**Toy quadcopter with a ring guard**

**Who it is for**
- Children from about eight and adult beginners, flying indoors at home.
- They hit walls and land upside down. The toy has to take that and fly again.

**What it must do**
- Hover for 5 minutes on a charge, and flip on command.
- Let the pilot tell front from rear in the air, and show lights from below in a dim room.
- Show when charging is finished and when the battery runs low.
- Let the user change a broken propeller by hand, without tools.

**Limits**
- At most 115 mm across, 30 mm high and 25 g ready to fly.
- A flat wall hit at 2 m/s, taken as 36 N from the side, must leave no lasting damage.
- The propellers must not touch the wall in that knock, nor the floor when the craft lies upside down.
- Dry rooms only.
- The battery must be reachable only with a tool.

**What it works with**
- Our 2.4 GHz hand controller, at up to 10 m.
- Our charging lead: 5 V from a USB port, ending in a polarised two-pin plug of 1.25 mm pitch. There is no charge control in the lead.

**Making it**
- 100,000 a year.
- We are a toy moulder. Our moulds open straight, without slides.
- Assembly is by hand, with small screwdrivers.

**Design reasoning**

**What a knock and five minutes ask for**

Mass drives everything, so I budget 23 g against the 25 g limit. The pieces add up to about that: shells 9.2, motors 5.9, cell 4.9, board 1.8 and the rest 1.3. I size lift for it.

At 2 m/s, 23 g carries 0.5 × 0.023 × 2² = 0.046 J. If the push rises evenly to 36 N, the guard gives 2 × 0.046 / 36 = 2.6 mm. The propellers need more room than that.

**Four propellers in one ring**

The rotors stand at ±18.5 mm in x and y and carry 34 mm propellers. Neighbours clear each other by 3 mm. The tips reach radius 43.2, which leaves 3.6 mm to the guard's posts and 9 mm to its outside at radius 52.2.

At the 115 mm limit the same layout would take 38 mm propellers, which turn slower and need less shaft power for the same lift. But they need 38/34 = 1.12 times the torque, so a directly driven motor draws that much more current and its winding heats 1.25 times as much. The longer hoops would also weigh more and bend more. I stay at 104 mm.

**Two hoops instead of a wall**

The guard is two half-round channels, 5.3 mm wide and 3.2 mm high, with 10.1 mm between them. The blades turn at z = 21.3 to 23.5, inside that gap. Closing it with a 0.8 mm wall would add 2π × 51.8 × 10.1 × 0.8 mm³ of PP, or 2.4 g, a tenth of the craft.

The upper hoop tops out at 27.8 mm and the propeller hubs at 25.2 mm. Upside down, the craft rests on the hoop with 2.6 mm to spare, or 2.2 mm if a motor and its shaft take up their end play.

**A seam that lets both moulds open straight**

The hoops have the same diameters and face each other. In one moulding, each would block the steel that shapes the other's open side, and that needs slides. So each shell carries one hoop.

The seam is level at z = 12 through the body, then climbs along the arms to 14.5 at the guard. The posts belong to the upper shell and stand on the lower hoop. Spigots of 2.6 mm locate them with 0.15 mm of play, and a screw passes through each spigot.

Both shells are injection moulded in PP. ABS is tough too, but at 1.05 against 0.9 g/cm³ it adds 1.5 g. Body walls are 0.8 mm. The arms have 1.1 mm in the upper shell and 0.9 mm in the lower, the hoops 0.9 and 0.8 mm.

**Lift, torque and current**

A brushed coreless motor, 6 × 12 mm, drives each propeller directly. It needs one MOSFET, where a brushless motor needs a three-phase driver.

- **Lift:** I estimate 9 g per rotor at 37,000 rpm. A half-charged cell should give 39,400 rpm, so four rotors lift 4 × 9 × (39.4/37)² = 41 g. Downwash on the body takes about 15%, leaving 35 g, or 1.5 times the weight.
- **Torque:** the propeller needs 0.3 × (39.4/37)² = 0.34 mN m. The motor gives 0.5 mN m/A, so 0.75 at its 1.5 A limit, of which I count on 0.7.
- **Bearings:** the motor's own two sintered bushes carry the shaft.

A 7 × 16 mm motor would lift more. It is 4 mm longer and takes the craft to 31.8 mm, over the limit. Most of the 3.9 mm under the motor is needed for the bend of its leads and the floor below them.

**Holding the motors without screws**

Each motor stands on a ledge in a cup of the lower shell. Three crush ribs on a 5.8 mm circle grip the 6.0 mm can over 3.6 mm of height. The upper shell's collar steadies its top in a 6.1 mm bore and traps it with 0.3 mm of end play. The cups run on to the floor as feet and shield the leads.

**The cell under the board**

A lithium polymer cell of 160 mAh, 22 × 17 × 7.5 mm, lies in a pocket in the belly, which ends 0.2 mm above the floor. Above the board there is only 6.1 mm under the dome, and a higher dome would come up toward the blades. Hovering takes about 1.6 A. With 85% of the charge used, that is 0.85 × 0.16 / 1.6 = 0.085 h, or 5.1 minutes. A 7 mm cell holds 150 mAh and would give only 4.8.

A 2 mm foam pad on the cell is squeezed by the parts under the board and holds the cell down. The FR4 board is clamped between the shells' bosses by the four body screws.

**Leads, lamps and openings**

Each motor's two leads go up a duct on the inner side of its cup and between the prongs of a fork, which keeps them off the screw boss and the seam. The leads of motors and cell end in keyed plugs that go in from above. No cable crosses a moving joint.

The aerial is a quarter wave at 2.44 GHz: 300,000 / 2,440 / 4 = 31 mm, curled under the dome. The charger sits on the board, since the lead has none. A lamp beside the charging socket burns until the cell is full and flashes in flight when it is low. Four lights shine through windows in the belly.

The socket, lamp and switch windows all open to the seam, so they need no slides. In dry rooms they need no seals either.

**Propellers that pull off**

The propellers are moulded in PA6. Three ribs, 2 mm long, grip the 0.8 mm shaft on a 0.7 mm circle. There is one mould for each direction of rotation, and each runs in white for the front pair and black for the rear.

**Assembly and repair**

1. Lay the cell in the lower shell and stick the pad on it.
2. Push in the motors, leads into their ducts.
3. Lay the board over the forks and plug in.
4. Lower the upper shell and drive eight 1.2 × 6 mm screws from below.
5. Press on the propellers.

For repair, the propellers come off first, because the upper shell can't pass over their blades.

**Check against the brief**

- **Size:** met, 104.4 mm across against 115 and 27.8 mm high against 30.
- **Mass:** not shown; the estimate of about 23 g is 8% under the 25 g limit, so the parts have to be weighed.
- **Hover for 5 minutes:** 5.1 by calculation, before the blades become softer; to be tested.
- **Flips:** to be tested. Lift falls from 1.7 times the weight on a full cell to 1.4 at 3.7 V, so late flips will be sluggish.
- **Front and rear, lights, charge lamp:** built in, with white propellers ahead and black behind; how they show in flight is to be tested. The low-charge flash depends on firmware.
- **Propeller change by hand:** estimated pull 17 to 29 N in PA6, less in a softer plastic; to be tested, along with the grip at full speed.
- **Propellers clear of wall and floor:** met by calculation, with 9 − 2.6 = 6.4 mm at the wall in the knock and 2.2 mm at the floor.
- **Landing upside down:** the upper hoop's stress in a fall has still to be worked out.
- **No lasting damage at 36 N:** not shown yet. With 18 N on each, hoops 4.1 mm wide with walls of 1.1 and 0.9 mm would see about 33 MPa in the upper and 29 in the lower, against a static yield near 25 for PP. At 5.3 mm the section modulus grows from 4.5 to 7.6 mm³ in the upper and from 4.2 to 7.1 in the lower, and the span by 1%. That leaves 33 × 1.01 × 4.5/7.6 = 20 MPa and 29 × 1.01 × 4.2/7.1 = 17 MPa, at least a fifth under yield in a level knock. But a craft in flight tilts, and one hoop taking all 36 N would see 40 MPa. Its real share must be worked out, and the hoops strengthened if that passes yield. Stiffer hoops give less and may be pushed harder than 36 N, so this is to be proved in knocks at 2 m/s.
- **Battery behind a tool:** met, by the screws.
- **Controller at 10 m:** to be tested.
- **Charging lead:** 5 V, two pins and 1.25 mm pitch match; whether the lead's plug is a PicoBlade, and its polarity, must be asked.
- **Straight-opening moulds, hand assembly:** met.
- **100,000 a year:** open until mould cavities, cycle times and assembly hours are worked out.

Other trade-offs:
- The hoops keep walls away, but a child's finger fits the 10.1 mm gap, and the blades are open above and below. Safety for fingers is missed so far. The blades need a softer plastic, proved harmless to a finger at full speed; it may cost lift, and it loosens the hub's grip on the shaft. Its grade, the blades' thickness and the hub's ribs have to be worked out together on trial mouldings.
- The current limit and the cut-off for a jammed motor rest on firmware. With all four motors stalled, the cell's plug carries its full rated 6 A for up to 0.2 s. If the controller hangs, a jammed motor could draw 2.3 A until its winding burns. So a watchdog chip on the board resets the controller after at most 0.3 s without a pulse from its current check. Resistors hold the MOSFETs off meanwhile, and the motors stay off until the pilot starts them again. In 0.3 s the winding takes 2.3² × 1.7 × 0.3 = 2.7 J, which warms its 0.25 g of copper by 28 K. The motor's own plug, rated 2 A, carries the 2.3 A for that long. With all four jammed in a hang, the cell's plug carries 7.3 A, over its rating and the cell's 7.2 A. The makers must allow these overloads, or larger plugs and a stronger cell are needed.
- The motors have no spark suppression yet; capacitors across them must be added on the board.
- The body screws sit in narrow wells close beside the cell's pocket and need a slim driver.
- At the switch, socket and lamp windows the mould's steel faces shut at only 1.5° and will wear sooner, so they need replaceable inserts.

The model below still lacks the softer blades and the motors' capacitors. It can't be released until they are in.

design.py (build123d, millimetres) builds the pieces and their assembly, and ends with product, the parts list, where each made piece names the folder of its shop programs. Its other words: bodies: what moves as one, the first standing still; joins: how the copies of a body hold; joints: a tree, each at 0 in the pose drawn; holds_by: the pair that keeps a setting, or hand, or load; stops: copies that meet at the end of a range; cables: drawn only; order: each copy with the way it comes from, and how far; show: about six seconds of the product at work; yearly: how many are made in a year; spec: the ratings, loads, sizes and flows of such a product; drives: what moves each axis; balances: it walks, flies, swims or balances.

FILE: design.py
"""A toy quadcopter in a ring guard. The white propellers (+x) are its front."""

import functools
import math

from build123d import *


# Shells
WALL = 0.8
DRAFT, FINE_DRAFT, PIN_DRAFT, SHUT_DRAFT = 1.5, 0.75, 0.6, 3  # the last where the mould's halves shut on each other
LEAD_IN = 0.3
SEAM_Z = 12
ROTOR_XY = 18.5
ROTOR_R = ROTOR_XY * math.sqrt(2)
ARM_ANGLE = 45
CORNERS = ((1, 1), (-1, 1), (-1, -1), (1, -1))  # front left, rear left, rear right, front right

# Body: a dome and a belly between four hollow sides
BODY_R = 25
ROOM_R = 22.1
DOME = ((0, 18.9), (6, 18.6), (11.5, 17.8), (15.5, 16.7), (19, 15.8), (22, 15.3), (BODY_R, 15.1))  # radius, height
BELLY = ((0, 4.3), (11.5, 5.2), (16.5, 6.3), (22, 8), (BODY_R, 9))  # its underside
WAIST_X, WAIST_X_R = 13.3, 22.5
WAIST_Y, WAIST_Y_R = 11.5, 17.5
BODY_EDGE_R = 0.8
DIMPLE_BALL_R, DIMPLE_DEPTH, GATE_D = 1.5, 0.2, 0.7  # a pin gate's scar: a pip in a dimple
DOME_DIMPLE_X, DOME_DIMPLE_Y, DOME_DIMPLE_Z = 10.1, -9.6, 17.2
VENT_X, VENT_W, VENT_Z = -11.8, 1.3, 16.7
LED_R, LED_WINDOW_L, LED_WINDOW_W = 19.2, 3.2, 1.8  # the belly's windows under the four lights
LAMP_X, LAMP_Y, LAMP_WINDOW_W, LAMP_WINDOW_H = -11.5, -4.3, 1.4, 1.2  # the cell's lamp and its window

# Motor pods
POD_R, POD_TOP, POD_EDGE_R = 4.15, 15.5, 0.3
COLLAR_R, COLLAR_TOP, COLLAR_EDGE_R, COLLAR_HOLE_D = 3.75, 17, 0.8, 4
FOOT_R, FOOT_EDGE_R = 3.6, 0.8
SLOT_W, SLOT_FLOOR_R, SLOT_TOP, SLOT_TOP_R = 2.3, 2.35, 7.2, 0.7
FOOT_BORE_D, TOE_CORE_W, TOE_CORE_R, GRIP_TOP = 3, 1, 2.7, 7.5
DUCT_W, DUCT_R, DUCT_FLOOR, DUCT_TOP, DUCT_RIB_W = 1.4, 4.2, 1.6, 14.2, 2.9
FUNNEL_Z, FUNNEL_W = 9, 2.8  # the duct's mouth gathers the leads as the motor goes in

# Guard
HOOP_R, HOOP_W, HOOP_H = 52.2, 5.3, 3.2
HOOP_LIP_R = HOOP_H - HOOP_W / 2
UPPER_HOOP_WALL, LOWER_HOOP_WALL = 0.9, 0.8
UPPER_ARM_WALL, LOWER_ARM_WALL = 1.1, 0.9
HOOP_IN = HOOP_R - HOOP_W
HOOP_MID = HOOP_R - HOOP_W / 2
LOWER_RIM, UPPER_RIM = 14.5, 24.6
HOOP_DIMPLES, HOOP_DIMPLE_ANGLE = 8, 40
ARM_W, ARM_EDGE_R = 4.2, 0.5
ARM_ROOT, ARM_END = 29, 47.9
RAMP_FROM, RAMP_TO, RAMP_FACETS = 30.5, 45, 16  # the seam climbs along the arms
ARM_TOP = ((ARM_ROOT, 14.4), (43, 16.2))
ARM_BOTTOM = ((ARM_ROOT, 9.4), (ARM_END, 12.65))
KNEE_TOP = (46.8, 19.6)
POST_IN, POST_OUT, POST_W, POST_EDGE_R = 46.3, 50.1, 4.4, 0.4
STRIP_W, STRIP_OUT = 3.4, 50.7
POST_BOSS_D = 5.4
PEG_R, PEG_D, PEG_H, PEG_PLAY, POST_PILOT_TOP = 48.5, 2.6, 1.5, 0.15, 25  # a spigot locates each post, and a screw through it holds it

# Motor: coreless 0612, 6 x 12 with a shaft of 0.8
MOTOR_D, MOTOR_L, SHAFT_D, SHAFT_OUT = 6, 12, 0.8, 5
MOTOR_OHMS, MOTOR_RPM, MOTOR_LIMIT_A = 1.7, 69000, 1.5  # its winding, its speed unloaded, and the controller's limit
SEAT_TOP = COLLAR_TOP - WALL
MOTOR_END_PLAY = 0.3  # under the collar, for a long motor in a shallow seat
MOTOR_TOP = SEAT_TOP - MOTOR_END_PLAY
MOTOR_Z = MOTOR_TOP - MOTOR_L
MOTOR_FIT, MOTOR_PLAY, RIB_D, RIB_ANGLES = 0.2, 0.1, 0.8, (0, 105, -105)  # crush ribs
CAN_WALL, TUBE_D, TUBE_Z, BUSH_D, BUSH_L, BUSH_PLAY = 0.25, 2.1, 3, 1.6, 1.2, 0.03
MAGNET_D, MAGNET_L, AIR_GAP = 4.1, 7.8, 0.15
COIL_Z, COIL_L, COIL_HUB_T, COMMUTATOR_D, COMMUTATOR_L = 2.3, 9, 0.6, 1.4, 1.4
CAP_T, CAP_RIM_H, CAP_RIM_T = 0.6, 1.8, 0.5
BRUSH_Z, BRUSH_H, BRUSH_T, BRUSH_L, BRUSH_POST = 1.1, 0.6, 0.1, 2.2, 0.7

# Propeller
HUB_D, HUB_H, HUB_FOOT_D, HUB_BAND = 3.1, 8.5, 2.9, 1
HUB_Z = SEAT_TOP + 0.5
BLADE_Z, BLADE_LAND = 5.7, 0.3
BLADE = ((0.6, 2.6, 28, 0.7), (2.5, 3.2, 27, 0.7), (5, 3.8, 25, 0.7), (8, 4.3, 23, 0.7), (11, 4.4, 21, 0.7),
         (13.5, 4, 19, 0.65), (15.3, 3.1, 18, 0.6), (16.5, 2, 17, 0.5), (17, 0.9, 17, 0.4))  # radius, width, pitch angle, thickness
HUB_FIT, HUB_BORE_D, HUB_RIB_D, HUB_RIB_L = 0.1, 1, 0.5, 2  # crush ribs
HUB_BORE_DEPTH = MOTOR_TOP + SHAFT_OUT - HUB_Z
CLOCKWISE, ANTICLOCKWISE = -1, 1
ROTOR_ANGLES = (147, 138, 8, 110)

# Cell: lithium polymer 751720 with its protection strip
CELL_L, CELL_W, CELL_H, CELL_EDGE_R, CELL_PLAY = 22, 17, 7.5, 1.2, 0.5
BAY_Z, BAY_FLOOR, BAY_H, BAY_CORNER_R, BAY_MOUTH_R = 0.2, 0.8, 6.6, 1.6, 0.8  # its underside
CELL_Z = BAY_Z + BAY_FLOOR
CELL_TOP = CELL_Z + CELL_H
# The pad covers the cell up to its leads. The parts under the board squeeze it by up to 35%, and hold the cell down across its face.
PAD_L, PAD_T, PAD_CORNER_R = 21, 2, 1

# Flight board, clamped by the four body screws
BOARD_T, BOARD_PLAY, BOARD_R, BOARD_CORNER_R, BOARD_HOLE_D = 0.8, 0.2, 20.6, 0.6, 1.6
BOARD_Z = SEAM_Z - BOARD_T
NOTCH_X, NOTCH_W = 10, 6.2  # the way of the cell's plug and leads
# Four forks of the lower shell locate the board, and keep the motors' leads off the screw bosses and the seam
FORK_ANGLE, FORK_OFF_WALL, PRONG_D, PRONG_PITCH, PRONG_TOP, PRONG_HOLE_D = 21, 1.6, 0.9, 1.9, 14.4, 1.2
FORK_R = WAIST_X_R + WALL + FORK_OFF_WALL
FORK_X, FORK_Y = WAIST_X + WAIST_X_R - FORK_R * math.cos(math.radians(FORK_ANGLE)), FORK_R * math.sin(math.radians(FORK_ANGLE))
FORKS = [Location((sx * FORK_X, sy * FORK_Y), 90 - 90 * sx - sx * sy * FORK_ANGLE) for sx, sy in CORNERS]  # x points to the wall
SCREW_X, SCREW_Y = 11, 11.3
SCREWS = [(sx * SCREW_X, sy * SCREW_Y) for sx, sy in CORNERS]

# Screws: four in the body and one in each post, each with two diameters of full thread in the upper shell
SCREW_D, SCREW_L, SCREW_TIP, SCREW_TIP_D, SCREW_HEAD_D, SCREW_HEAD_H = 1.2, 6, 0.95, 0.2, 2.3, 1
WELL_D, WELL_WEB_W, CLEAR_D, BOSS_D, PILOT_D, TIP_ROOM = 2.6, 3.4, 1.4, 3, 1, 0.5
PILOT_TOP = 15.9
SCREW_Z = PILOT_TOP - TIP_ROOM - SCREW_L
POST_SCREW_Z = LOWER_RIM - WALL

# Connectors of 1.2 pitch that mate from above: JST ACH for the motors, Molex Pico-EZmate with two pins a pole for the cell
MOTOR_SOCKET_L, MOTOR_SOCKET_W, MOTOR_SOCKET_H = MOTOR_SOCKET = 4.3, 4.2, 1.4
CELL_SOCKET_L, CELL_SOCKET_W, CELL_SOCKET_H = CELL_SOCKET = 4.5, 6.6, 1.55
SOCKET_BACK, SOCKET_WALL, SOCKET_FLOOR, SOCKET_PITCH = 2, 0.5, 0.2, 1.2
PLUG_L, PLUG_KEY, PLUG_GRIP = 3.6, 0.6, 0.04
MOTOR_SOCKET_X, MOTOR_SOCKET_Y, CELL_SOCKET_X = 7, 6.5, 7
# Charging socket: Molex PicoBlade 53048, two pins at 1.25 pitch
CHARGE_X, CHARGE_L, CHARGE_W, CHARGE_H, CHARGE_BACK, CHARGE_WALL = -8.75, 5.5, 4.25, 3.5, 1.05, 0.5
CHARGE_PITCH, CHARGE_PIN, CHARGE_HOLE_D, CHARGE_PLAY = 1.25, 0.32, 0.5, 0.35
TAIL_L = 0.5  # its pins and the aerial are clipped so far under the board, shorter than the parts beside them
# Slide switch: MSK-12C02, under the board's left edge
SWITCH_Y, SWITCH_L, SWITCH_W, SWITCH_H, SWITCH_BACK, SWITCH_WALL = 8.55, 6.7, 2.6, 1.4, 1, 0.3
SWITCH_PEG_D, SWITCH_PEG_PITCH, SWITCH_PEG_Y, SWITCH_HOLE_D = 0.8, 3, 0.33, 0.9
KNOB_W, KNOB_OUT, SWITCH_TRAVEL, SLIDER_L, SLIDER_PLAY = 1.3, 2, 1.5, 3.6, 0.03
SWITCH_WINDOW_W = 5

# Leads
MOTOR_LEAD_D, CELL_LEAD_D, AERIAL_D = 0.5, 0.7, 0.5
LEAD_BEND_R, LEAD_Z, CELL_LEAD_X, CELL_LEAD_BEND_R = 1.8, 13, 10.5, 2.1
AERIAL_X, AERIAL_Y, AERIAL_Z, AERIAL_HOLE_D = -5, 2.75, 15.8, 0.5
AERIAL_BEND_R, AERIAL_END_X, AERIAL_END_Y = 2, 4, -8
PLUG_Z = SEAM_Z + (SOCKET_FLOOR + MOTOR_SOCKET_H) / 2

BOTTOM = (Align.CENTER, Align.CENTER, Align.MIN)
TOP = (Align.CENTER, Align.CENTER, Align.MAX)
AHEAD = (Align.MIN, Align.CENTER, Align.MIN)


def lean(height, angle=DRAFT):
    return height * math.tan(math.radians(angle))


def turned(*points):
    """A solid of revolution about z from the corners (radius, height) of its section."""
    with BuildPart() as part:
        with BuildSketch(Plane.XZ):
            Polygon(*points, align=None)
        revolve(axis=Axis.Z)
    return part.part


def slab(*points):
    """A plate across y, wider than an arm, from the corners (x, z) of its section."""
    with BuildPart() as part:
        with BuildSketch(Plane.XZ):
            Polygon(*points, align=None)
        extrude(amount=ARM_W, both=True)
    return part.part


def spoke(width, at_z, angle):
    """A blade along +x, so wide at that height, whose sides close in upward by the angle."""
    low, high = 0, UPPER_RIM + HOOP_H
    with BuildPart() as part:
        with BuildSketch(Plane.YZ):
            Polygon(*[(side * (width / 2 - lean(z - at_z, angle)), z) for side, z in ((-1, low), (1, low), (1, high), (-1, high))], align=None)
        extrude(amount=HOOP_R + 1)
    return part.part


def crush_rib(diameter, root, tip, lead):
    """A round rib along z that comes to a point over its lead-in."""
    return turned((0, root), (diameter / 2, root), (diameter / 2, tip - math.copysign(lead, tip - root)), (0, tip))


def gate_scar():
    """What a pin gate's dimple takes from a face at z = 0; the gate's pip stays in its middle."""
    with BuildPart() as part:
        with Locations((0, 0, DIMPLE_BALL_R - DIMPLE_DEPTH)):
            Sphere(DIMPLE_BALL_R)
        Cylinder(GATE_D / 2, 4 * DIMPLE_BALL_R, mode=Mode.SUBTRACT)
    return part.part


def pod_places():
    """One at each motor, with its x pointing away from the centre."""
    return PolarLocations(ROTOR_R, 4, ARM_ANGLE)


def arm_places():
    return PolarLocations(0, 4, ARM_ANGLE)


def post_places():
    return PolarLocations(PEG_R, 4, ARM_ANGLE)


def hoop_gate_places():
    """On the upper hoop's crown: one by each post, and one in the middle of each span."""
    return [Location((0, 0, UPPER_RIM + HOOP_H)) * at for at in PolarLocations(HOOP_MID, HOOP_DIMPLES, HOOP_DIMPLE_ANGLE).locations]


@functools.cache
def under_seam():
    """All that lies below the seam of the two shells: level in the body, climbing along the arms, level at the hoop."""
    with BuildPart() as dish:
        for k in range(RAMP_FACETS // 2):
            with BuildSketch(Plane.XZ.rotated((0, 0, k * 360 / RAMP_FACETS))):
                Polygon((-RAMP_FROM, SEAM_Z), (RAMP_FROM, SEAM_Z), (RAMP_TO, LOWER_RIM), (-RAMP_TO, LOWER_RIM), align=None)
            extrude(amount=HOOP_R, both=True, mode=Mode.INTERSECT if k else Mode.ADD)
    with BuildPart() as part:
        with Locations((0, 0, LOWER_RIM)):
            Box(4 * HOOP_R, 4 * HOOP_R, HOOP_R, align=TOP)
        add(dish.part, mode=Mode.SUBTRACT)
    return part.part


def edges_between(faces, others):
    return [edge for edge in faces.edges() if any(edge.is_same(other) for other in others.edges())]


def half_body(curve, inset=0):
    """The body from the seam to its dome or belly; with an inset, the room inside it."""
    way = 1 if curve[0][1] > SEAM_Z else -1
    points = [(r, z - way * inset) for r, z in curve]
    flare = way * lean(SEAM_Z)
    with BuildPart() as part:
        with BuildSketch(Plane.XZ):
            with BuildLine():
                Spline(*points, tangents=((1, 0), Vector(points[-1]) - Vector(points[-2])))
                Polyline(points[-1], (BODY_R, SEAM_Z), (0, SEAM_Z), points[0])
            make_face()
        revolve(axis=Axis.Z)
        for waist, radius, start in ((WAIST_X, WAIST_X_R, 0), (WAIST_Y, WAIST_Y_R, 90)):
            with PolarLocations(waist + radius, 2, start):
                Cone(radius + inset - flare, radius + inset + flare, 2 * SEAM_Z, align=BOTTOM, mode=Mode.SUBTRACT)
        if inset:
            Cone(ROOM_R + flare, ROOM_R - flare, 2 * SEAM_Z, align=BOTTOM, mode=Mode.INTERSECT)
        else:
            fillet(edges_between(part.faces().filter_by(GeomType.REVOLUTION), part.faces().filter_by(GeomType.CONE)), BODY_EDGE_R)
    return part.part


def hoop(rim, way):
    """A half-round hoop that rises (way 1) or hangs (way -1) from its rim."""
    half, spring = HOOP_W / 2, rim + way * HOOP_LIP_R
    with BuildPart() as part:
        with BuildSketch(Plane.XZ):
            with BuildLine():
                Polyline((HOOP_IN, spring), (HOOP_IN, rim), (HOOP_R, rim), (HOOP_R, spring))
                ThreePointArc((HOOP_R, spring), (HOOP_MID, spring + way * half), (HOOP_IN, spring))
            make_face()
        revolve(axis=Axis.Z)
    return part.part


def hoop_channel(rim, way, wall, filling):
    """The channel in a hoop, with rounded lips; the filling stands in it where each post meets it."""
    half = HOOP_W / 2 - wall
    spring = rim + way * HOOP_LIP_R
    with BuildPart() as part:
        with BuildSketch(Plane.XZ):
            with BuildLine():
                ThreePointArc((HOOP_MID + half, spring), (HOOP_MID, spring + way * half), (HOOP_MID - half, spring))
                for side in (1, -1):
                    TangentArc((HOOP_MID + side * half, spring), (HOOP_MID + side * (half + HOOP_LIP_R), rim), tangent=(0, -way))
                Line((HOOP_MID - half - HOOP_LIP_R, rim), (HOOP_MID + half + HOOP_LIP_R, rim))
            make_face()
        revolve(axis=Axis.Z)
        with arm_places():
            add(filling, mode=Mode.SUBTRACT)
    return part.part


def long_edges(part, way):
    """The edges where an arm's sides meet its sloping top (way 1) or underside (way -1)."""
    sides = part.faces().filter_by(lambda face: abs(face.normal_at().Y) > 0.9)
    return edges_between(part.faces().filter_by(lambda face: 0.2 < way * face.normal_at().Z < 0.999), sides)


def upper_arm():
    """The upper half of an arm along +x, with the knee that sweeps up into the post."""
    with BuildPart() as part:
        with BuildSketch(Plane.XZ):
            with BuildLine():
                top = Line(*ARM_TOP)
                TangentArc(ARM_TOP[1], KNEE_TOP, tangent=top % 1)
                Polyline(KNEE_TOP, (ARM_END, KNEE_TOP[1]), (ARM_END, SEAM_Z - 1), (ARM_ROOT, SEAM_Z - 1), ARM_TOP[0])
            make_face()
        extrude(amount=ARM_W, both=True)
        add(spoke(ARM_W, LOWER_RIM, FINE_DRAFT), mode=Mode.INTERSECT)
        fillet(long_edges(part, 1), ARM_EDGE_R)
        add(under_seam(), mode=Mode.SUBTRACT)
    return part.part


def lower_arm():
    """The lower half of an arm along +x."""
    with BuildPart() as part:
        add(slab(*ARM_BOTTOM, (ARM_END, LOWER_RIM + 1), (ARM_ROOT, LOWER_RIM + 1)))
        add(spoke(ARM_W, LOWER_RIM, -FINE_DRAFT), mode=Mode.INTERSECT)
        fillet(long_edges(part, -1), ARM_EDGE_R)
        add(under_seam(), mode=Mode.INTERSECT)
    return part.part


def arm_channel(line, way, wall):
    """The hollow of an arm's upper (way 1) or lower (way -1) half, open to the seam."""
    (x0, z0), (x1, z1) = line
    start, end = ROTOR_R + MOTOR_D / 2 + WALL + MOTOR_PLAY, POST_IN - WALL / 2
    roof = [(x, z0 + (z1 - z0) * (x - x0) / (x1 - x0) - way * wall) for x in (start, end)]
    with BuildPart() as part:
        add(slab(*roof, (end, SEAM_Z - 4 * way), (start, SEAM_Z - 4 * way)))
        add(spoke(ARM_W - 2 * wall, LOWER_RIM, way * FINE_DRAFT), mode=Mode.INTERSECT)
    return part.part


def post():
    """A post on +x with the raised strip down its outside; it widens toward the hoop that it carries."""
    grow = lean(UPPER_RIM - LOWER_RIM, FINE_DRAFT)
    with BuildPart() as part:
        for width, head, foot, outer in ((POST_W, HOOP_IN, POST_IN, POST_OUT), (STRIP_W, HOOP_MID, HOOP_MID, STRIP_OUT)):
            with BuildPart() as column:
                add(turned((foot, LOWER_RIM), (outer, LOWER_RIM), (outer + grow, UPPER_RIM), (head, UPPER_RIM)))
                add(spoke(width, LOWER_RIM, -FINE_DRAFT), mode=Mode.INTERSECT)
                uprights = column.edges().filter_by(lambda edge: edge.length > 2 * POST_W and abs(edge.center().Y) > 1)
                fillet(uprights.sort_by(Axis.X)[-2:], POST_EDGE_R)
    return part.part


def upper_pod():
    with BuildPart() as part:
        with BuildSketch(Plane.XZ) as section:
            shoulder, crown = POD_R - lean(POD_TOP - SEAM_Z, FINE_DRAFT), COLLAR_R - lean(COLLAR_TOP - POD_TOP)
            Polygon((0, SEAM_Z), (POD_R, SEAM_Z), (shoulder, POD_TOP), (COLLAR_R, POD_TOP), (crown, COLLAR_TOP), (0, COLLAR_TOP), align=None)
            fillet(section.vertices().group_by(Axis.Y)[1].sort_by(Axis.X)[-1], POD_EDGE_R)
            fillet(section.vertices().group_by(Axis.Y)[-1].sort_by(Axis.X)[-1], COLLAR_EDGE_R)
        revolve(axis=Axis.Z)
    return part.part


def lower_pod():
    """A motor's cup, with x pointing away from the centre. Four round-bottomed slots part its foot into toes."""
    with BuildPart() as slot:
        with BuildSketch():
            with Locations((SLOT_FLOOR_R + SLOT_W, 0)):
                SlotOverall(2 * SLOT_W, SLOT_W)
        extrude(amount=SLOT_TOP, taper=FINE_DRAFT)
        fillet(slot.faces().sort_by(Axis.Z)[-1].edges(), SLOT_TOP_R)
    with BuildPart() as part:
        Cone(FOOT_R, POD_R, SEAM_Z, align=BOTTOM)
        fillet(part.edges().filter_by(GeomType.CIRCLE).sort_by(Axis.Z)[0], FOOT_EDGE_R)
        # A rib on the inner toe covers the motor's leads
        with BuildSketch(Plane.XY.offset(DUCT_FLOOR - WALL)):
            with Locations((-DUCT_R - WALL, 0)):
                RectangleRounded(DUCT_R, DUCT_RIB_W, WALL, align=(Align.MIN, Align.CENTER))
        extrude(amount=SEAM_Z - DUCT_FLOOR + WALL, taper=-FINE_DRAFT)
        with arm_places():
            add(slot.part, mode=Mode.SUBTRACT)
    return part.part


def lower_seat():
    """A motor's room in its cup: a ledge over the cored toes, three straight crush ribs that hold the can upright and keep it from turning, and the well, duct and funnel of the leads."""
    free = (MOTOR_D + MOTOR_PLAY) / 2
    shut = free + lean(GRIP_TOP - MOTOR_Z, SHUT_DRAFT)  # behind the cup's slots
    mouth = shut + lean(SEAM_Z - GRIP_TOP, FINE_DRAFT)
    rib = crush_rib(RIB_D, MOTOR_Z, GRIP_TOP + RIB_D, RIB_D)
    with BuildPart() as part:
        add(turned((0, WALL), (FOOT_BORE_D / 2 - lean(MOTOR_Z), WALL), (FOOT_BORE_D / 2, MOTOR_Z), (free, MOTOR_Z), (shut, GRIP_TOP),
                   (mouth, SEAM_Z - 2 * LEAD_IN), (mouth + LEAD_IN, SEAM_Z), (0, SEAM_Z)))
        for angle in RIB_ANGLES:
            with PolarLocations((MOTOR_D - MOTOR_FIT + RIB_D) / 2, 1, angle):
                add(rib, mode=Mode.SUBTRACT)
        with BuildSketch(Plane.XY.offset(MOTOR_Z)):
            with PolarLocations(0, 3, -90, 270):
                Rectangle(TOE_CORE_R, TOE_CORE_W, align=(Align.MIN, Align.CENTER))
        extrude(amount=WALL - MOTOR_Z, taper=FINE_DRAFT)
        with BuildSketch(Plane.XY.offset(DUCT_FLOOR)):
            Rectangle(DUCT_R, DUCT_W, align=(Align.MAX, Align.CENTER))
        extrude(amount=SEAM_Z - DUCT_FLOOR, taper=-FINE_DRAFT)
        with BuildSketch(Plane.YZ):
            Polygon((-DUCT_W / 2, FUNNEL_Z), (DUCT_W / 2, FUNNEL_Z), (FUNNEL_W / 2, SEAM_Z), (-FUNNEL_W / 2, SEAM_Z), align=None)
        extrude(amount=-DUCT_R)
    return part.part


def upper_seat():
    """A motor's room under its collar, and the slot through which its leads turn in toward the board."""
    free = (MOTOR_D + MOTOR_PLAY) / 2
    mouth = free + lean(SEAT_TOP - SEAM_Z, FINE_DRAFT)
    with BuildPart() as part:
        add(turned((0, SEAM_Z), (mouth + LEAD_IN, SEAM_Z), (mouth, SEAM_Z + 2 * LEAD_IN), (free, SEAT_TOP), (0, SEAT_TOP)))
        with BuildSketch(Plane.XY.offset(SEAM_Z)):
            Rectangle(DUCT_R + WALL, FUNNEL_W, align=(Align.MAX, Align.CENTER))
        extrude(amount=DUCT_TOP - SEAM_Z, taper=DRAFT)
    return part.part


def cell_bay(inset=0):
    """The box under the belly that holds the cell; with an inset, its inside."""
    edge = CELL_PLAY + WALL - inset
    with BuildPart() as part:
        with BuildSketch(Plane.XY.offset(CELL_Z if inset else BAY_Z)):
            RectangleRounded(CELL_L + 2 * edge, CELL_W + 2 * edge, BAY_CORNER_R - inset)
        extrude(amount=BAY_H, taper=-FINE_DRAFT)
        fillet(part.faces().sort_by(Axis.Z)[0].edges(), BODY_EDGE_R - inset / 2)
    return part.part


def window(width, height, at):
    """A notch through the body's side, open to the seam; at lies on the seam, with x pointing out and z into the shell."""
    with BuildPart() as part:
        with BuildSketch(at):
            Rectangle(4 * WALL, width + 2 * lean(height, SHUT_DRAFT))
        extrude(amount=height, taper=SHUT_DRAFT)
    return part.part


def rear_windows():
    """The windows of the charging socket and of the cell's lamp; they reach past both faces of the wall"""
    with BuildPart() as part:
        add(window(CHARGE_W + 2 * CHARGE_PLAY, CHARGE_H + CHARGE_PLAY, Plane((-WAIST_X, 0, SEAM_Z), (-1, 0, 0), (0, 0, 1))))
        add(window(LAMP_WINDOW_W, LAMP_WINDOW_H, Plane((-WAIST_X, LAMP_Y, SEAM_Z), (-1, 0, 0), (0, 0, 1))))
    return part.part


def vent():
    """A notch through the dome's rear edge."""
    with BuildPart() as part:
        with BuildSketch(Plane.XY.offset(VENT_Z)):
            with Locations((VENT_X, 0)):
                Rectangle(4 * WALL, VENT_W, align=(Align.MAX, Align.CENTER))
        extrude(amount=2 * WALL, taper=-SHUT_DRAFT)
    return part.part


def prongs():
    """A fork's two prongs, from the board's underside up."""
    tip = PRONG_D / 2 - lean(PRONG_TOP - BOARD_Z, FINE_DRAFT)
    with BuildPart() as part:
        with GridLocations(PRONG_PITCH, 0, 2, 1):
            add(turned((0, BOARD_Z), (PRONG_D / 2, BOARD_Z), (tip, PRONG_TOP - LEAD_IN), (tip - LEAD_IN / 2, PRONG_TOP), (0, PRONG_TOP)))
    return part.part


def fork():
    """The prongs on their rib, which carries the board; x points to the wall, and the outer prong is tied to it up to the seam."""
    with BuildPart() as part:
        for start, top, width in ((-PRONG_PITCH / 2, BOARD_Z, PRONG_HOLE_D), (PRONG_PITCH / 2 + LEAD_IN, SEAM_Z, WALL)):
            with BuildSketch(Plane.XY.offset(top)):
                with Locations(((start + FORK_OFF_WALL + WALL) / 2, 0)):
                    SlotCenterToCenter(FORK_OFF_WALL + WALL - start, width)
            extrude(amount=BAY_Z - top, taper=-FINE_DRAFT)
        add(prongs())
    return part.part


def screw_well(floor, top):
    """The well of a screw's head from below, and the hole for its shank."""
    return turned((0, 0), (WELL_D / 2 + lean(floor, FINE_DRAFT), 0), (WELL_D / 2, floor), (CLEAR_D / 2, floor), (CLEAR_D / 2, top), (0, top))


def pilot(foot, top):
    """The hole in which a screw forms its thread."""
    return turned((0, foot), ((PILOT_D + LEAD_IN) / 2, foot), (PILOT_D / 2, foot + LEAD_IN), (PILOT_D / 2 - lean(top - foot, PIN_DRAFT), top), (0, top))


@functools.cache
def upper_skin():
    """The upper shell's outside: dome, pods with their collars, arms, posts and hoop."""
    with BuildPart() as part:
        add(half_body(DOME))
        with pod_places():
            add(upper_pod())
        with arm_places():
            add(upper_arm())
            add(post())
        add(hoop(UPPER_RIM, 1))
        with Locations((0, 0, SEAT_TOP)), pod_places():
            Cylinder(COLLAR_HOLE_D / 2, WALL, align=BOTTOM, mode=Mode.SUBTRACT)
        with Locations(*hoop_gate_places(), *[Location((side * DOME_DIMPLE_X, DOME_DIMPLE_Y, DOME_DIMPLE_Z)) for side in (1, -1)]):
            add(gate_scar(), mode=Mode.SUBTRACT)
        add(vent(), mode=Mode.SUBTRACT)
    return part.part


@functools.cache
def upper_room():
    """All that is hollow in the upper shell"""
    bore, boss, step = (PEG_D + PEG_PLAY) / 2, BOSS_D / 2, LOWER_RIM + PEG_H + PEG_PLAY
    with BuildPart() as openings:
        add(rear_windows())
        add(half_body(DOME), mode=Mode.INTERSECT)
    with BuildPart() as part:
        add(half_body(DOME, WALL))
        add(vent(), mode=Mode.SUBTRACT)
        with Locations(*SCREWS):
            add(turned((0, SEAM_Z), (boss, SEAM_Z), (boss + lean(COLLAR_TOP - SEAM_Z, FINE_DRAFT), COLLAR_TOP), (0, COLLAR_TOP)), mode=Mode.SUBTRACT)
            add(pilot(SEAM_Z, PILOT_TOP))
        add(openings.part)
        with pod_places():
            add(upper_seat())
        with arm_places():
            add(arm_channel(ARM_TOP, 1, UPPER_ARM_WALL))
        add(hoop_channel(UPPER_RIM, 1, UPPER_HOOP_WALL, spoke(POST_W, LOWER_RIM, -FINE_DRAFT)))
        # Each post takes a spigot of the lower shell, and the screw that passes through it
        with post_places():
            add(turned((0, LOWER_RIM), (bore + LEAD_IN / 2, LOWER_RIM), (bore, LOWER_RIM + LEAD_IN), (bore, step), (0, step)))
            add(pilot(step, POST_PILOT_TOP))
    return part.part


def make_upper_shell():
    with BuildPart() as part:
        add(upper_skin())
        add(upper_room(), mode=Mode.SUBTRACT)
    return part.part


@functools.cache
def lower_skin():
    """The lower shell's outside: belly, cell bay, cups, arms and hoop, with its spigots, the forks' prongs and the screws' wells."""
    with BuildPart() as part:
        add(half_body(BELLY))
        add(cell_bay())
        with pod_places():
            add(lower_pod())
        with arm_places():
            add(lower_arm())
        add(hoop(LOWER_RIM, -1))
        # Spigots, prongs, wells for the screws' heads and the gates under the cups
        top = LOWER_RIM + PEG_H
        with post_places():
            add(turned((0, LOWER_RIM), (PEG_D / 2, LOWER_RIM), (PEG_D / 2, top - LEAD_IN), (PEG_D / 2 - LEAD_IN / 2, top), (0, top)))
            add(screw_well(POST_SCREW_Z, top), mode=Mode.SUBTRACT)
        with Locations(*FORKS):
            add(prongs())
        with Locations(*SCREWS):
            add(screw_well(SCREW_Z, BOARD_Z), mode=Mode.SUBTRACT)
        with pod_places():
            add(gate_scar(), rotation=(180, 0, 0), mode=Mode.SUBTRACT)
    return part.part


@functools.cache
def lower_room():
    """All that is hollow in the lower shell"""
    well = WELL_D / 2 + WALL
    with BuildPart() as openings:
        add(window(SWITCH_WINDOW_W, BOARD_T + SWITCH_H, Plane((0, WAIST_Y, SEAM_Z), (0, 1, 0), (0, 0, -1))))
        with BuildSketch(Plane.XY.offset(FUNNEL_Z)):
            with PolarLocations(LED_R, 4, ARM_ANGLE):
                SlotOverall(LED_WINDOW_L, LED_WINDOW_W, rotation=90)
        extrude(amount=-4 * WALL, taper=DRAFT)
        add(half_body(BELLY), mode=Mode.INTERSECT)
    with BuildPart() as part:
        add(half_body(BELLY, WALL))
        add(cell_bay(WALL))
        # The bay's rounded mouth leads the cell in
        belly = part.faces().filter_by(GeomType.REVOLUTION)
        fillet(edges_between(belly, part.faces().filter_by(lambda face: face.bounding_box().min.Z < BELLY[0][1])), BAY_MOUTH_R)
        # The wells carry the board, and a web ties each to the nearest wall
        with Locations(*SCREWS):
            Cone(well + lean(BOARD_Z, FINE_DRAFT), well, BOARD_Z, align=BOTTOM, mode=Mode.SUBTRACT)
        with BuildSketch(Plane.XY.offset(BOARD_Z)):
            for x, y in SCREWS:
                with Locations(Location((x, y), math.degrees(math.atan2(math.copysign(WAIST_Y + WAIST_Y_R, y) - y, -x)))):
                    Rectangle(2 * well, WELL_WEB_W, align=(Align.MIN, Align.CENTER))
        extrude(amount=-BOARD_Z, taper=-FINE_DRAFT, mode=Mode.SUBTRACT)
        with Locations(*FORKS):
            add(fork(), mode=Mode.SUBTRACT)
        add(openings.part)
        with pod_places():
            add(lower_seat())
        with arm_places():
            add(arm_channel(ARM_BOTTOM, -1, LOWER_ARM_WALL))
        boss = turned((0, 0), (POST_BOSS_D / 2 + lean(LOWER_RIM, FINE_DRAFT), 0), (POST_BOSS_D / 2, LOWER_RIM), (0, LOWER_RIM))
        add(hoop_channel(LOWER_RIM, -1, LOWER_HOOP_WALL, Pos(HOOP_MID, 0) * boss))
    return part.part


def make_lower_shell():
    with BuildPart() as part:
        add(lower_skin())
        add(lower_room(), mode=Mode.SUBTRACT)
    return part.part


def make_propeller(hand):
    """Two flat-bottomed blades on a domed hub; the high edge leads. Three short crush ribs at the bore's end grip the motor's shaft, and let go to a pinch."""
    low, high = BLADE_Z - BLADE_LAND / 2, BLADE_Z + BLADE_LAND / 2
    bore, crown = HUB_BORE_D / 2, HUB_H - HUB_D / 2
    rib = crush_rib(HUB_RIB_D, HUB_BORE_DEPTH, HUB_BORE_DEPTH - HUB_RIB_L - HUB_RIB_D, HUB_RIB_D)
    with BuildPart() as blade:
        for radius, width, pitch, thick in BLADE:
            rise = hand * lean(width / 2, pitch)
            with BuildSketch(Plane.YZ.offset(radius)):
                with BuildLine():
                    Polyline((-width / 2, high - rise), (-width / 2, low - rise), (width / 2, low + rise), (width / 2, high + rise))
                    ThreePointArc((width / 2, high + rise), (0, low + thick), (-width / 2, high - rise))
                make_face()
        loft()
    with BuildPart() as part:
        with BuildSketch(Plane.XZ):
            with BuildLine():
                Polyline((0, HUB_H), (0, HUB_BORE_DEPTH), (bore, HUB_BORE_DEPTH), (bore, LEAD_IN), (bore + LEAD_IN, 0), (HUB_FOOT_D / 2, 0), (HUB_D / 2, BLADE_Z - HUB_BAND), (HUB_D / 2, crown))
                TangentArc((HUB_D / 2, crown), (0, HUB_H), tangent=(0, 1))
            make_face()
        revolve(axis=Axis.Z)
        with PolarLocations((SHAFT_D - HUB_FIT + HUB_RIB_D) / 2, 3, 90):
            add(rib)
        with PolarLocations(0, 2):
            add(blade.part)
    return part.part


def make_propeller_a():
    return make_propeller(CLOCKWISE)


def make_propeller_b():
    return make_propeller(ANTICLOCKWISE)


def make_flight_board():
    """It follows the shell's wall, with a corner toward each motor; its underside is z = 0."""
    inset = WALL + BOARD_PLAY
    with BuildPart() as part:
        with BuildSketch() as outline:
            Circle(BOARD_R)
            for waist, radius, start in ((WAIST_X, WAIST_X_R, 0), (WAIST_Y, WAIST_Y_R, 90)):
                with PolarLocations(waist + radius, 2, start):
                    Circle(radius + inset, mode=Mode.SUBTRACT)
            with Locations((NOTCH_X, 0)):
                Rectangle(BOARD_R, NOTCH_W, align=(Align.MIN, Align.CENTER), mode=Mode.SUBTRACT)
            fillet(outline.vertices().filter_by(lambda corner: abs(corner.Y) > WALL and abs(corner.X) > WALL), BOARD_CORNER_R)
            with Locations(*FORKS), Locations((PRONG_PITCH, 0)):
                SlotCenterToCenter(PRONG_PITCH, PRONG_HOLE_D, mode=Mode.SUBTRACT)
        extrude(amount=BOARD_T)
        with Locations(*SCREWS):
            Hole(BOARD_HOLE_D / 2)
        with Locations(*FORKS), Locations((-PRONG_PITCH / 2, 0)):
            Hole(PRONG_HOLE_D / 2)
        with Locations((0, SWITCH_Y + SWITCH_PEG_Y)), GridLocations(SWITCH_PEG_PITCH, 0, 2, 1):
            Hole(SWITCH_HOLE_D / 2)
        with Locations((CHARGE_X, 0)), GridLocations(0, CHARGE_PITCH, 1, 2):
            Hole(CHARGE_HOLE_D / 2)
        with Locations((AERIAL_X, AERIAL_Y)):
            Hole(AERIAL_HOLE_D / 2)
    return part.part


def make_foam_pad():
    with BuildPart() as part:
        with BuildSketch():
            RectangleRounded(PAD_L, CELL_W, PAD_CORNER_R)
        extrude(amount=PAD_T)
    return part.part


def make_cell():
    with BuildPart() as part:
        Box(CELL_L, CELL_W, CELL_H, align=BOTTOM)
        fillet(part.edges().filter_by(Axis.X), CELL_EDGE_R)
        fillet(part.faces().filter_by(Axis.X).edges(), LEAD_IN)
    return part.part


def make_screw():
    """Pan head, cross recess, thread-forming."""
    with BuildPart() as part:
        Cylinder(SCREW_HEAD_D / 2, SCREW_HEAD_H, align=BOTTOM)
        fillet(part.edges().filter_by(GeomType.CIRCLE).sort_by(Axis.Z)[-1], SCREW_HEAD_H / 2)
        with Locations((0, 0, SCREW_HEAD_H)), PolarLocations(0, 2, angular_range=180):
            Box(SCREW_D, LEAD_IN, SCREW_HEAD_H / 2, align=TOP, mode=Mode.SUBTRACT)
        add(turned((0, 0), (SCREW_D / 2, 0), (SCREW_D / 2, SCREW_TIP - SCREW_L), (SCREW_TIP_D / 2, -SCREW_L), (0, -SCREW_L)))
    return part.part


def sleeve(outer, inner, low, length):
    return turned((inner / 2, low), (outer / 2, low), (outer / 2, low + length), (inner / 2, low + length))


def make_motor_can():
    """The steel can that closes the magnetic circuit, with the tube that carries magnet and bushes."""
    with BuildPart() as part:
        Cylinder(MOTOR_D / 2, MOTOR_L, align=BOTTOM)
        fillet(part.edges().filter_by(GeomType.CIRCLE).sort_by(Axis.Z)[-1], CAN_WALL)
        Cylinder(MOTOR_D / 2 - CAN_WALL, MOTOR_L - CAN_WALL, align=BOTTOM, mode=Mode.SUBTRACT)
        add(sleeve(TUBE_D, BUSH_D, TUBE_Z, MOTOR_L - TUBE_Z))
        Hole(BUSH_D / 2)
    return part.part


def make_motor_magnet():
    return sleeve(MAGNET_D, TUBE_D, TUBE_Z, MAGNET_L)


def make_motor_bush():
    return sleeve(BUSH_D, SHAFT_D + BUSH_PLAY, 0, BUSH_L)


def make_motor_cap():
    """The end cap: it bears the shaft's end and holds the brushes on two posts."""
    inner = MOTOR_D - 2 * CAN_WALL
    with BuildPart() as part:
        Cylinder(inner / 2, CAP_T, align=BOTTOM)
        add(sleeve(inner, inner - 2 * CAP_RIM_T, 0, CAP_RIM_H))
        with PolarLocations(0, 2), Locations((BRUSH_L - BRUSH_POST, COMMUTATOR_D / 2 + BRUSH_T / 2)):
            Box(BRUSH_POST + CAP_RIM_T, BRUSH_POST, CAP_RIM_H, align=AHEAD)
        Cylinder(inner / 2, CAP_RIM_H, align=BOTTOM, mode=Mode.INTERSECT)
    return part.part


def make_motor_brush():
    with BuildPart() as part:
        with Locations((-BRUSH_POST, COMMUTATOR_D / 2 + BRUSH_T / 2, BRUSH_Z)):
            Box(BRUSH_L, BRUSH_T, BRUSH_H, align=AHEAD)
    return part.part


def make_motor_shaft():
    with BuildPart() as part:
        with Locations((0, 0, CAP_T)):
            Cylinder(SHAFT_D / 2, MOTOR_L + SHAFT_OUT - CAP_T, align=BOTTOM)
        chamfer(part.edges().filter_by(GeomType.CIRCLE), LEAD_IN / 3)
    return part.part


def make_motor_coil():
    """The hollow winding on its hub and commutator."""
    outer = MOTOR_D - 2 * (CAN_WALL + AIR_GAP)
    with BuildPart() as part:
        add(sleeve(outer, MAGNET_D + 2 * AIR_GAP, COIL_Z, COIL_L))
        add(sleeve(outer, SHAFT_D, COIL_Z, COIL_HUB_T))
        add(sleeve(COMMUTATOR_D, SHAFT_D, COIL_Z - COMMUTATOR_L, COMMUTATOR_L))
    return part.part


def plug_outline(length, socket_w, grip=0):
    """A plug seen from above, leads toward +x. Its ears hold it against a pull, and let it in one way only."""
    width, mouth = socket_w - 2 * SOCKET_WALL + grip, length - SOCKET_BACK
    with BuildSketch() as outline:
        with Locations((mouth, 0)):
            Rectangle(PLUG_L, width - PLUG_KEY, align=(Align.MAX, Align.CENTER))
        with Locations((mouth - PLUG_L - grip / 2, 0)):
            Rectangle(PLUG_L - PLUG_KEY + grip, width, align=(Align.MIN, Align.CENTER))
    return outline.sketch


def make_socket(length, width, height):
    with BuildPart() as part:
        with Locations((-SOCKET_BACK, 0)):
            Box(length, width, height, align=AHEAD)
        with BuildSketch(Plane.XY.offset(SOCKET_FLOOR)):
            add(plug_outline(length, width))
        extrude(amount=height, mode=Mode.SUBTRACT)
    return part.part


def make_plug(length, width, height):
    with BuildPart() as part:
        with BuildSketch(Plane.XY.offset(SOCKET_FLOOR)):
            add(plug_outline(length, width, PLUG_GRIP))
        extrude(amount=height - SOCKET_FLOOR)
        chamfer(part.faces().sort_by(Axis.Z)[0].edges(), SOCKET_FLOOR / 2)
    return part.part


def make_charging_socket():
    """Its mouth faces +x, with a slot that polarises the plug; its two pins pass through the board at x = 0."""
    depth = CHARGE_L - 2 * CHARGE_BACK
    with BuildPart() as part:
        with Locations((-CHARGE_BACK, 0)):
            Box(CHARGE_L, CHARGE_W, CHARGE_H, align=AHEAD)
        with Locations((CHARGE_BACK, 0, CHARGE_WALL)):
            Box(depth, CHARGE_W - 2 * CHARGE_WALL, CHARGE_H - 2 * CHARGE_WALL, align=AHEAD, mode=Mode.SUBTRACT)
            Box(depth, CHARGE_PITCH, CHARGE_H, align=AHEAD, mode=Mode.SUBTRACT)
        with GridLocations(0, CHARGE_PITCH, 1, 2):
            with Locations((CHARGE_BACK, 0, CHARGE_H / 3)):
                Box(depth - CHARGE_BACK, CHARGE_PIN, CHARGE_PIN, align=AHEAD)
            Box(CHARGE_PIN, CHARGE_PIN, BOARD_T + TAIL_L, align=TOP)
    return part.part


def switch_slider(length, knob, play):
    """The slider and its knob, which points to +y; they hang under z = 0."""
    height = SWITCH_H - 2 * SWITCH_WALL - 2 * play
    with BuildPart() as part:
        with Locations((0, SWITCH_W / 2 - SWITCH_BACK, -SWITCH_H / 2)):
            Box(length, SWITCH_W - 2 * SWITCH_WALL - 2 * play, height)
            Box(knob, SWITCH_W / 2 + KNOB_OUT, height, align=(Align.CENTER, Align.MIN, Align.CENTER))
    return part.part


def make_switch_case():
    with BuildPart() as part:
        with Locations((0, SWITCH_W / 2 - SWITCH_BACK)):
            Box(SWITCH_L, SWITCH_W, SWITCH_H, align=TOP)
        add(switch_slider(SLIDER_L + SWITCH_TRAVEL, KNOB_W + SWITCH_TRAVEL + LEAD_IN, 0), mode=Mode.SUBTRACT)
        with Locations((0, SWITCH_PEG_Y)), GridLocations(SWITCH_PEG_PITCH, 0, 2, 1):
            Cylinder(SWITCH_PEG_D / 2, BOARD_T - LEAD_IN, align=BOTTOM)
    return part.part


def make_switch_slider():
    return switch_slider(SLIDER_L, KNOB_W, SLIDER_PLAY)

ROTORS = ("front left", "rear left", "rear right", "front right")
PROPELLERS = ("White propeller A-1", "Black propeller B-1", "Black propeller A-1", "White propeller B-1")
HANDS = (CLOCKWISE, ANTICLOCKWISE, CLOCKWISE, ANTICLOCKWISE)
MOTORS = [Location((sx * ROTOR_XY, sy * ROTOR_XY, MOTOR_Z), (0, 0, ARM_ANGLE + 90 * k)) for k, (sx, sy) in enumerate(CORNERS)]
HUBS = [Location((sx * ROTOR_XY, sy * ROTOR_XY, HUB_Z), (0, 0, angle)) for (sx, sy), angle in zip(CORNERS, ROTOR_ANGLES)]
MOTOR_SOCKETS = [Location((sx * MOTOR_SOCKET_X, sy * MOTOR_SOCKET_Y, SEAM_Z), (0, 0, 90 - 90 * sx)) for sx, sy in CORNERS]
CELL_SOCKET_AT = Location((CELL_SOCKET_X, 0, SEAM_Z), (0, 0, 180))

if __name__ == "__main__":
    propeller_a, propeller_b = make_propeller_a(), make_propeller_b()
    can, magnet, bush, cap, brush = make_motor_can(), make_motor_magnet(), make_motor_bush(), make_motor_cap(), make_motor_brush()
    shaft, coil, screw = make_motor_shaft(), make_motor_coil(), make_screw()
    socket, plug = make_socket(*MOTOR_SOCKET), make_plug(*MOTOR_SOCKET)
    assembly = Compound(children=[
        Location() * make_lower_shell(),  # Lower shell-1
        Location() * make_upper_shell(),  # Upper shell-1
        HUBS[0] * propeller_a,  # White propeller A-1
        HUBS[1] * propeller_b,  # Black propeller B-1
        HUBS[2] * propeller_a,  # Black propeller A-1
        HUBS[3] * propeller_b,  # White propeller B-1
        *[at * can for at in MOTORS],  # Motor can
        *[at * magnet for at in MOTORS],  # Motor magnet
        *[at * Location((0, 0, z)) * bush for at in MOTORS for z in (TUBE_Z, MOTOR_L - BUSH_L)],  # Motor bush
        *[at * cap for at in MOTORS],  # Motor cap
        *[at * Rotation(0, 0, angle) * brush for at in MOTORS for angle in (0, 180)],  # Motor brush
        *[at * shaft for at in MOTORS],  # Motor shaft
        *[at * coil for at in MOTORS],  # Motor coil
        Location((0, 0, CELL_Z)) * make_cell(),  # Cell-1
        Location(((PAD_L - CELL_L) / 2, 0, CELL_TOP)) * make_foam_pad(),  # Foam pad-1
        Location((0, 0, BOARD_Z)) * make_flight_board(),  # Flight board-1
        *[at * socket for at in MOTOR_SOCKETS],  # Motor socket
        *[at * plug for at in MOTOR_SOCKETS],  # Motor plug
        CELL_SOCKET_AT * make_socket(*CELL_SOCKET),  # Cell socket-1
        CELL_SOCKET_AT * make_plug(*CELL_SOCKET),  # Cell plug-1
        Location((CHARGE_X, 0, SEAM_Z), (0, 0, 180)) * make_charging_socket(),  # Charging socket-1
        Location((0, SWITCH_Y, BOARD_Z)) * make_switch_case(),  # Switch case-1
        Location((-SWITCH_TRAVEL / 2, SWITCH_Y, BOARD_Z)) * make_switch_slider(),  # Switch slider-1
        *[Location((x, y, SCREW_Z), (180, 0, 0)) * screw for x, y in SCREWS],  # Screw
        *[at * Location((0, 0, POST_SCREW_Z), (180, 0, 0)) * screw for at in post_places().locations],  # Screw
    ])

UP, DOWN = [0, 0, 1], [0, 0, -1]
BLUE = "#0a72dc plastic"
# Two motors are wound and brushed for each hand; all four go by one name
MOTOR = f"coreless DC motor 0612, 3.7 V, 0.8 A, {MOTOR_OHMS} ohm, {MOTOR_RPM} rpm unloaded"
SWITCH = "slide switch MSK-12C02, 12 V 50 mA, with detent and 2 mm knob"


def way(*stations):
    return [["frame", list(point), list(direction)] for point, direction in stations]


def motor_lead(corner, side, colour):
    """From the end cap round the cup's well, up the duct, through the fork and into the plug; side 1 is the outer lead."""
    (sx, sy), c = corner, math.sqrt(0.5)
    across, along = math.cos(math.radians(FORK_ANGLE)), math.sin(math.radians(FORK_ANGLE))
    apart = side * MOTOR_LEAD_D / 2
    riser = ROTOR_R - (MOTOR_D / 2 + DUCT_R) / 2
    pod = lambda r, z: (sx * c * (r + apart), sy * c * (r - apart), z)
    inward = (-sx * c, -sy * c, 0)
    stations = way((pod(riser + 2 * LEAD_BEND_R, MOTOR_Z), DOWN), (pod(riser + LEAD_BEND_R, MOTOR_Z - LEAD_BEND_R), inward), (pod(riser, MOTOR_Z), UP),
                   (pod(riser, LEAD_Z - LEAD_BEND_R), UP), (pod(riser - LEAD_BEND_R, LEAD_Z), inward),
                   ((sx * (FORK_X + apart * across), sy * (FORK_Y - apart * along), LEAD_Z), (-sx * along, -sy * across, 0)),
                   ((sx * (MOTOR_SOCKET_X - SOCKET_BACK + MOTOR_SOCKET_L), sy * (MOTOR_SOCKET_Y - side * SOCKET_PITCH / 2), PLUG_Z), (-sx, 0, 0)))
    return {"d": MOTOR_LEAD_D, "finish": f"{colour} plastic", "through": stations}


def cell_lead(pin, colour):
    """20 long: up through the board's notch and over the socket, in a loop that lets the plug be lifted out."""
    y, r = (pin - 2.5) * SOCKET_PITCH, CELL_LEAD_BEND_R
    mouth, rear = CELL_SOCKET_X + SOCKET_BACK - CELL_SOCKET_L, (-1, 0, 0)
    stations = way(((CELL_LEAD_X, y, CELL_TOP), UP), ((CELL_LEAD_X, y, PLUG_Z + r), UP), ((CELL_LEAD_X - r, y, PLUG_Z + 2 * r), rear), ((mouth, y, PLUG_Z + 2 * r), rear),
                   ((mouth - r, y, PLUG_Z + r), DOWN), ((mouth, y, PLUG_Z), (1, 0, 0)))
    return {"d": CELL_LEAD_D, "finish": f"{colour} plastic", "through": stations}


def aerial():
    """A quarter wave, 31 long, curled under the dome, clear of the cell's leads."""
    r, turn, back = AERIAL_BEND_R, AERIAL_Y + AERIAL_Z - SEAM_Z, (0, -1, 0)
    stations = way(((AERIAL_X, AERIAL_Y, SEAM_Z), UP), ((AERIAL_X, turn, AERIAL_Z), (0, 1, 0)), ((AERIAL_X + r, turn + r, AERIAL_Z), (1, 0, 0)), ((AERIAL_X + 2 * r, turn, AERIAL_Z), back),
                   ((AERIAL_X + 2 * r, AERIAL_END_Y + r, AERIAL_Z), back), ((AERIAL_X + 3 * r, AERIAL_END_Y, AERIAL_Z), (1, 0, 0)), ((AERIAL_END_X, AERIAL_END_Y, AERIAL_Z), (1, 0, 0)))
    return {"d": AERIAL_D, "finish": "white plastic", "through": stations}


def motor_copies(n):
    return [f"Motor {part}-{n}" for part in ("can", "magnet", "cap", "shaft", "coil")] + [f"Motor {part}-{k}" for part in ("bush", "brush") for k in (2 * n - 1, 2 * n)]


FOUR = range(1, 5)
SOLDERED = [*(f"Motor socket-{n}" for n in FOUR), "Cell socket-1", "Charging socket-1"]
PLUGS = [*(f"Motor plug-{n}" for n in FOUR), "Cell plug-1"]

product = {
    "name": "Toy quadcopter",
    "yearly": 100000,
    "pieces": {
        "Lower shell": {"folder": "lower_shell", "material": "PP", "finish": BLUE},
        "Upper shell": {"folder": "upper_shell", "material": "PP", "finish": BLUE},
        **{f"{colour} propeller {hand}": {"folder": f"propeller_{hand.lower()}", "material": "PA6", "finish": f"{colour.lower()} plastic"} for colour in ("Black", "White") for hand in "AB"},
        "Flight board": {"folder": "flight_board", "material": "FR4"},
        "Foam pad": {"folder": "foam_pad", "material": "foam", "finish": "dark grey foam"},
        "Motor can": {"bought": MOTOR, "material": "steel", "finish": "nickel", "grams": 0.55},
        "Motor magnet": {"bought": MOTOR, "material": "neodymium magnet", "finish": "blackened steel", "grams": 0.55},
        "Motor bush": {"bought": MOTOR, "material": "sintered bronze", "finish": "bronze", "grams": 0.012},
        "Motor cap": {"bought": MOTOR, "material": "PBT-GF30", "finish": "white plastic", "grams": 0.04},
        "Motor brush": {"bought": MOTOR, "material": "phosphor bronze", "finish": "brass", "grams": 0.001},
        "Motor shaft": {"bought": MOTOR, "material": "stainless steel 420", "finish": "stainless steel", "grams": 0.065},
        "Motor coil": {"bought": MOTOR, "material": "copper", "finish": "copper", "grams": 0.25},
        "Cell": {"bought": "lithium polymer cell 751720, 3.7 V 160 mAh 45C, with protection circuit", "material": "aluminium laminate", "finish": "aluminium", "grams": 4.9},
        "Motor socket": {"bought": "socket JST ACH BM02B, 2 pins, 2 A", "material": "PA6", "finish": "white plastic", "grams": 0.03},
        "Motor plug": {"bought": "plug JST ACHR-02V, 2 pins, 2 A", "material": "PA6", "finish": "white plastic", "grams": 0.02},
        "Cell socket": {"bought": "socket Molex Pico-EZmate 78171, 4 pins, two a pole, 6 A", "material": "PA6", "finish": "black plastic", "grams": 0.05},
        "Cell plug": {"bought": "plug Molex Pico-EZmate 78172, 4 pins, two a pole, 6 A", "material": "PA6", "finish": "black plastic", "grams": 0.04},
        "Charging socket": {"bought": "socket Molex PicoBlade 53048, 2 pins, 1 A", "material": "PA6", "finish": "white plastic", "grams": 0.08},
        "Switch case": {"bought": SWITCH, "material": "stainless steel 304", "finish": "stainless steel", "grams": 0.06},
        "Switch slider": {"bought": SWITCH, "material": "PA6", "finish": "black plastic", "grams": 0.01},
        "Screw": {"bought": "TAPPING 1.2x6"},
    },
    "bodies": {
        "frame": ["Lower shell-1"],
        **{f"{rotor} rotor": [f"Motor shaft-{n}", f"Motor coil-{n}", propeller] for n, rotor, propeller in zip(FOUR, ROTORS, PROPELLERS)},
        "slider": ["Switch slider-1"],
    },
    "joins": [
        *[[f"Motor can-{n}", "Lower shell-1", "press"] for n in FOUR],
        *[[propeller, f"Motor shaft-{n}", "press"] for n, propeller in zip(FOUR, PROPELLERS)],
        *[[copy, "Flight board-1", "solder"] for copy in (*SOLDERED, "Switch case-1")],
        *[[copy, copy.replace("plug", "socket"), "press"] for copy in PLUGS],
        ["Foam pad-1", "Cell-1", "glue"],  # by its self-adhesive face
    ],
    "joints": [
        *[{"name": rotor, "type": "hinge", "on": "frame", "moves": f"{rotor} rotor", "at": [sx * ROTOR_XY, sy * ROTOR_XY, MOTOR_TOP], "axis": [0, 0, hand]}
          for rotor, (sx, sy), hand in zip(ROTORS, CORNERS, HANDS)],
        {"name": "power", "type": "slide", "on": "frame", "moves": "slider", "at": [0, SWITCH_Y, BOARD_Z - SWITCH_H / 2], "axis": [1, 0, 0], "range": [0, SWITCH_TRAVEL],
         "holds_by": ["Switch slider-1", "Switch case-1"]},
    ],
    "stops": [{"joint": "power", "at": at, "between": ["Switch slider-1", "Switch case-1"]} for at in (0, SWITCH_TRAVEL)],
    # Direct drive; the speed is the motor's unloaded one, and the peak is 0.5 mN m/A at the current limit. A propeller takes 0.3 mN m and lifts 9 g at 37,000 rpm.
    # A half-charged cell (3.85 V behind 0.15 ohm with plug and Q5) gives 39,400 rpm and 41 g, of which the downwash on the body takes 15%:
    # the four lift 1.5 times the craft's weight (1.7 on a full cell, 1.4 at 3.7 V), and hover at 32,200 rpm for five minutes.
    "drives": [{"joint": rotor, "by": [f"Motor can-{n}", f"Motor shaft-{n}"], "rated": 0.0003, "peak": 0.0007, "speed": 6 * MOTOR_RPM, "brake": False} for n, rotor in zip(FOUR, ROTORS)],
    "balances": True,
    # VBAT: 3.0 to 4.2 V from the cell (7.2 A), by two red and two black leads to J5 (6 A); 1.6 A in a hover, 3.4 A at full throttle,
    #   and 6 A for 0.2 s at most with all four motors at their limit, or 7.3 A for 0.3 s if U1 hangs with all four jammed. Its protection opens on a short or a flat cell.
    # VBUS: 5 V, 0.13 A from the USB lead in J6, to the charger U5, which fills the cell to 4.2 V. VBUS also holds Q5 off, so nothing runs on the lead.
    #   The lamp D15 hangs on VBAT: U5 lights it through Q6 until the cell is full, and U1 flashes it in flight when the cell runs low.
    # VM: VBAT behind Q5, which the slide switch SW1 turns on; it feeds the motors, the four LEDs and the regulator, so the switch cuts all drives.
    # +2V8: 2.8 V, 40 mA from U4, for the controller U1, the gyro and accelerometer U2 and the 2.4 GHz radio U3 with its wire aerial.
    # Motors 1 to 4: 0.85 A each at most in flight, by two leads to J1 to J4 (2 A), each switched by its MOSFET Q1 to Q4 (5 A) with a Schottky diode.
    #   U1 reads each motor's shunt R41 to R44 in every pulse and limits it to 1.5 A; one that stays there for 0.2 s is jammed, and all four stop.
    #   The watchdog U6 on +2V8 resets U1 after at most 0.3 s without a pulse from that check; pull-down resistors then hold Q1 to Q4 off.
    # Clockwise motors have red and blue leads, anticlockwise ones white and black. J1 to J4 have one pin-out: pin 1 is VM and takes the red or white lead.
    # There are no brakes or encoders.
    "cables": [
        *[motor_lead(corner, side, colour) for corner, hand in zip(CORNERS, HANDS) for side, colour in zip((1, -1), ("red", "blue") if hand == CLOCKWISE else ("black", "white"))],
        *[cell_lead(pin, colour) for pin, colour in zip(FOUR, ("black", "black", "red", "red"))],
        aerial(),
    ],
    "order": [
        {"put": ["Lower shell-1"]},
        {"put": ["Cell-1"], "from": UP, "travel": 15},
        {"put": ["Foam pad-1"], "from": UP, "travel": 10},
        *[{"put": motor_copies(n), "from": UP, "travel": 15} for n in FOUR],
        {"group": "electronics", "steps": [
            {"put": ["Flight board-1"]},
            {"put": SOLDERED, "from": UP, "travel": 5},
            {"put": ["Switch case-1", "Switch slider-1"], "from": DOWN, "travel": 5},
        ]},
        {"put": ["@electronics"], "from": UP, "travel": 15},
        {"put": PLUGS, "from": UP, "travel": 4},
        {"put": ["Upper shell-1"], "from": UP, "travel": 15},
        {"put": [f"Screw-{n}" for n in FOUR], "from": DOWN, "travel": 18},
        {"put": [f"Screw-{n + 4}" for n in FOUR], "from": DOWN, "travel": 10},
        {"put": list(PROPELLERS), "from": UP, "travel": 12},
    ],
    "show": [
        {"move": {"power": SWITCH_TRAVEL}, "seconds": 0.6},
        {"light": True, "seconds": 0.4},
        {"move": {rotor: 720 for rotor in ROTORS}, "seconds": 1.5, "steady": True},
        {"move": {rotor: 2880 for rotor in ROTORS}, "seconds": 2, "steady": True},
        {"move": {rotor: 4320 if rotor.startswith("front") else 5040 for rotor in ROTORS}, "seconds": 1.5, "steady": True},
    ],
    "spec": {"size": [2 * HOOP_R, 2 * HOOP_R, UPPER_RIM + HOOP_H], "grams": 23, "volts": 3.7, "watts": 5.9, "run_hours": 0.085,
             "loads": [{"on": shell, "newtons": 18, "way": [-1, 0, 0], "at": [HOOP_R, 0, rim]} for shell, rim in (("Upper shell-1", UPPER_RIM), ("Lower shell-1", LOWER_RIM))]},
}
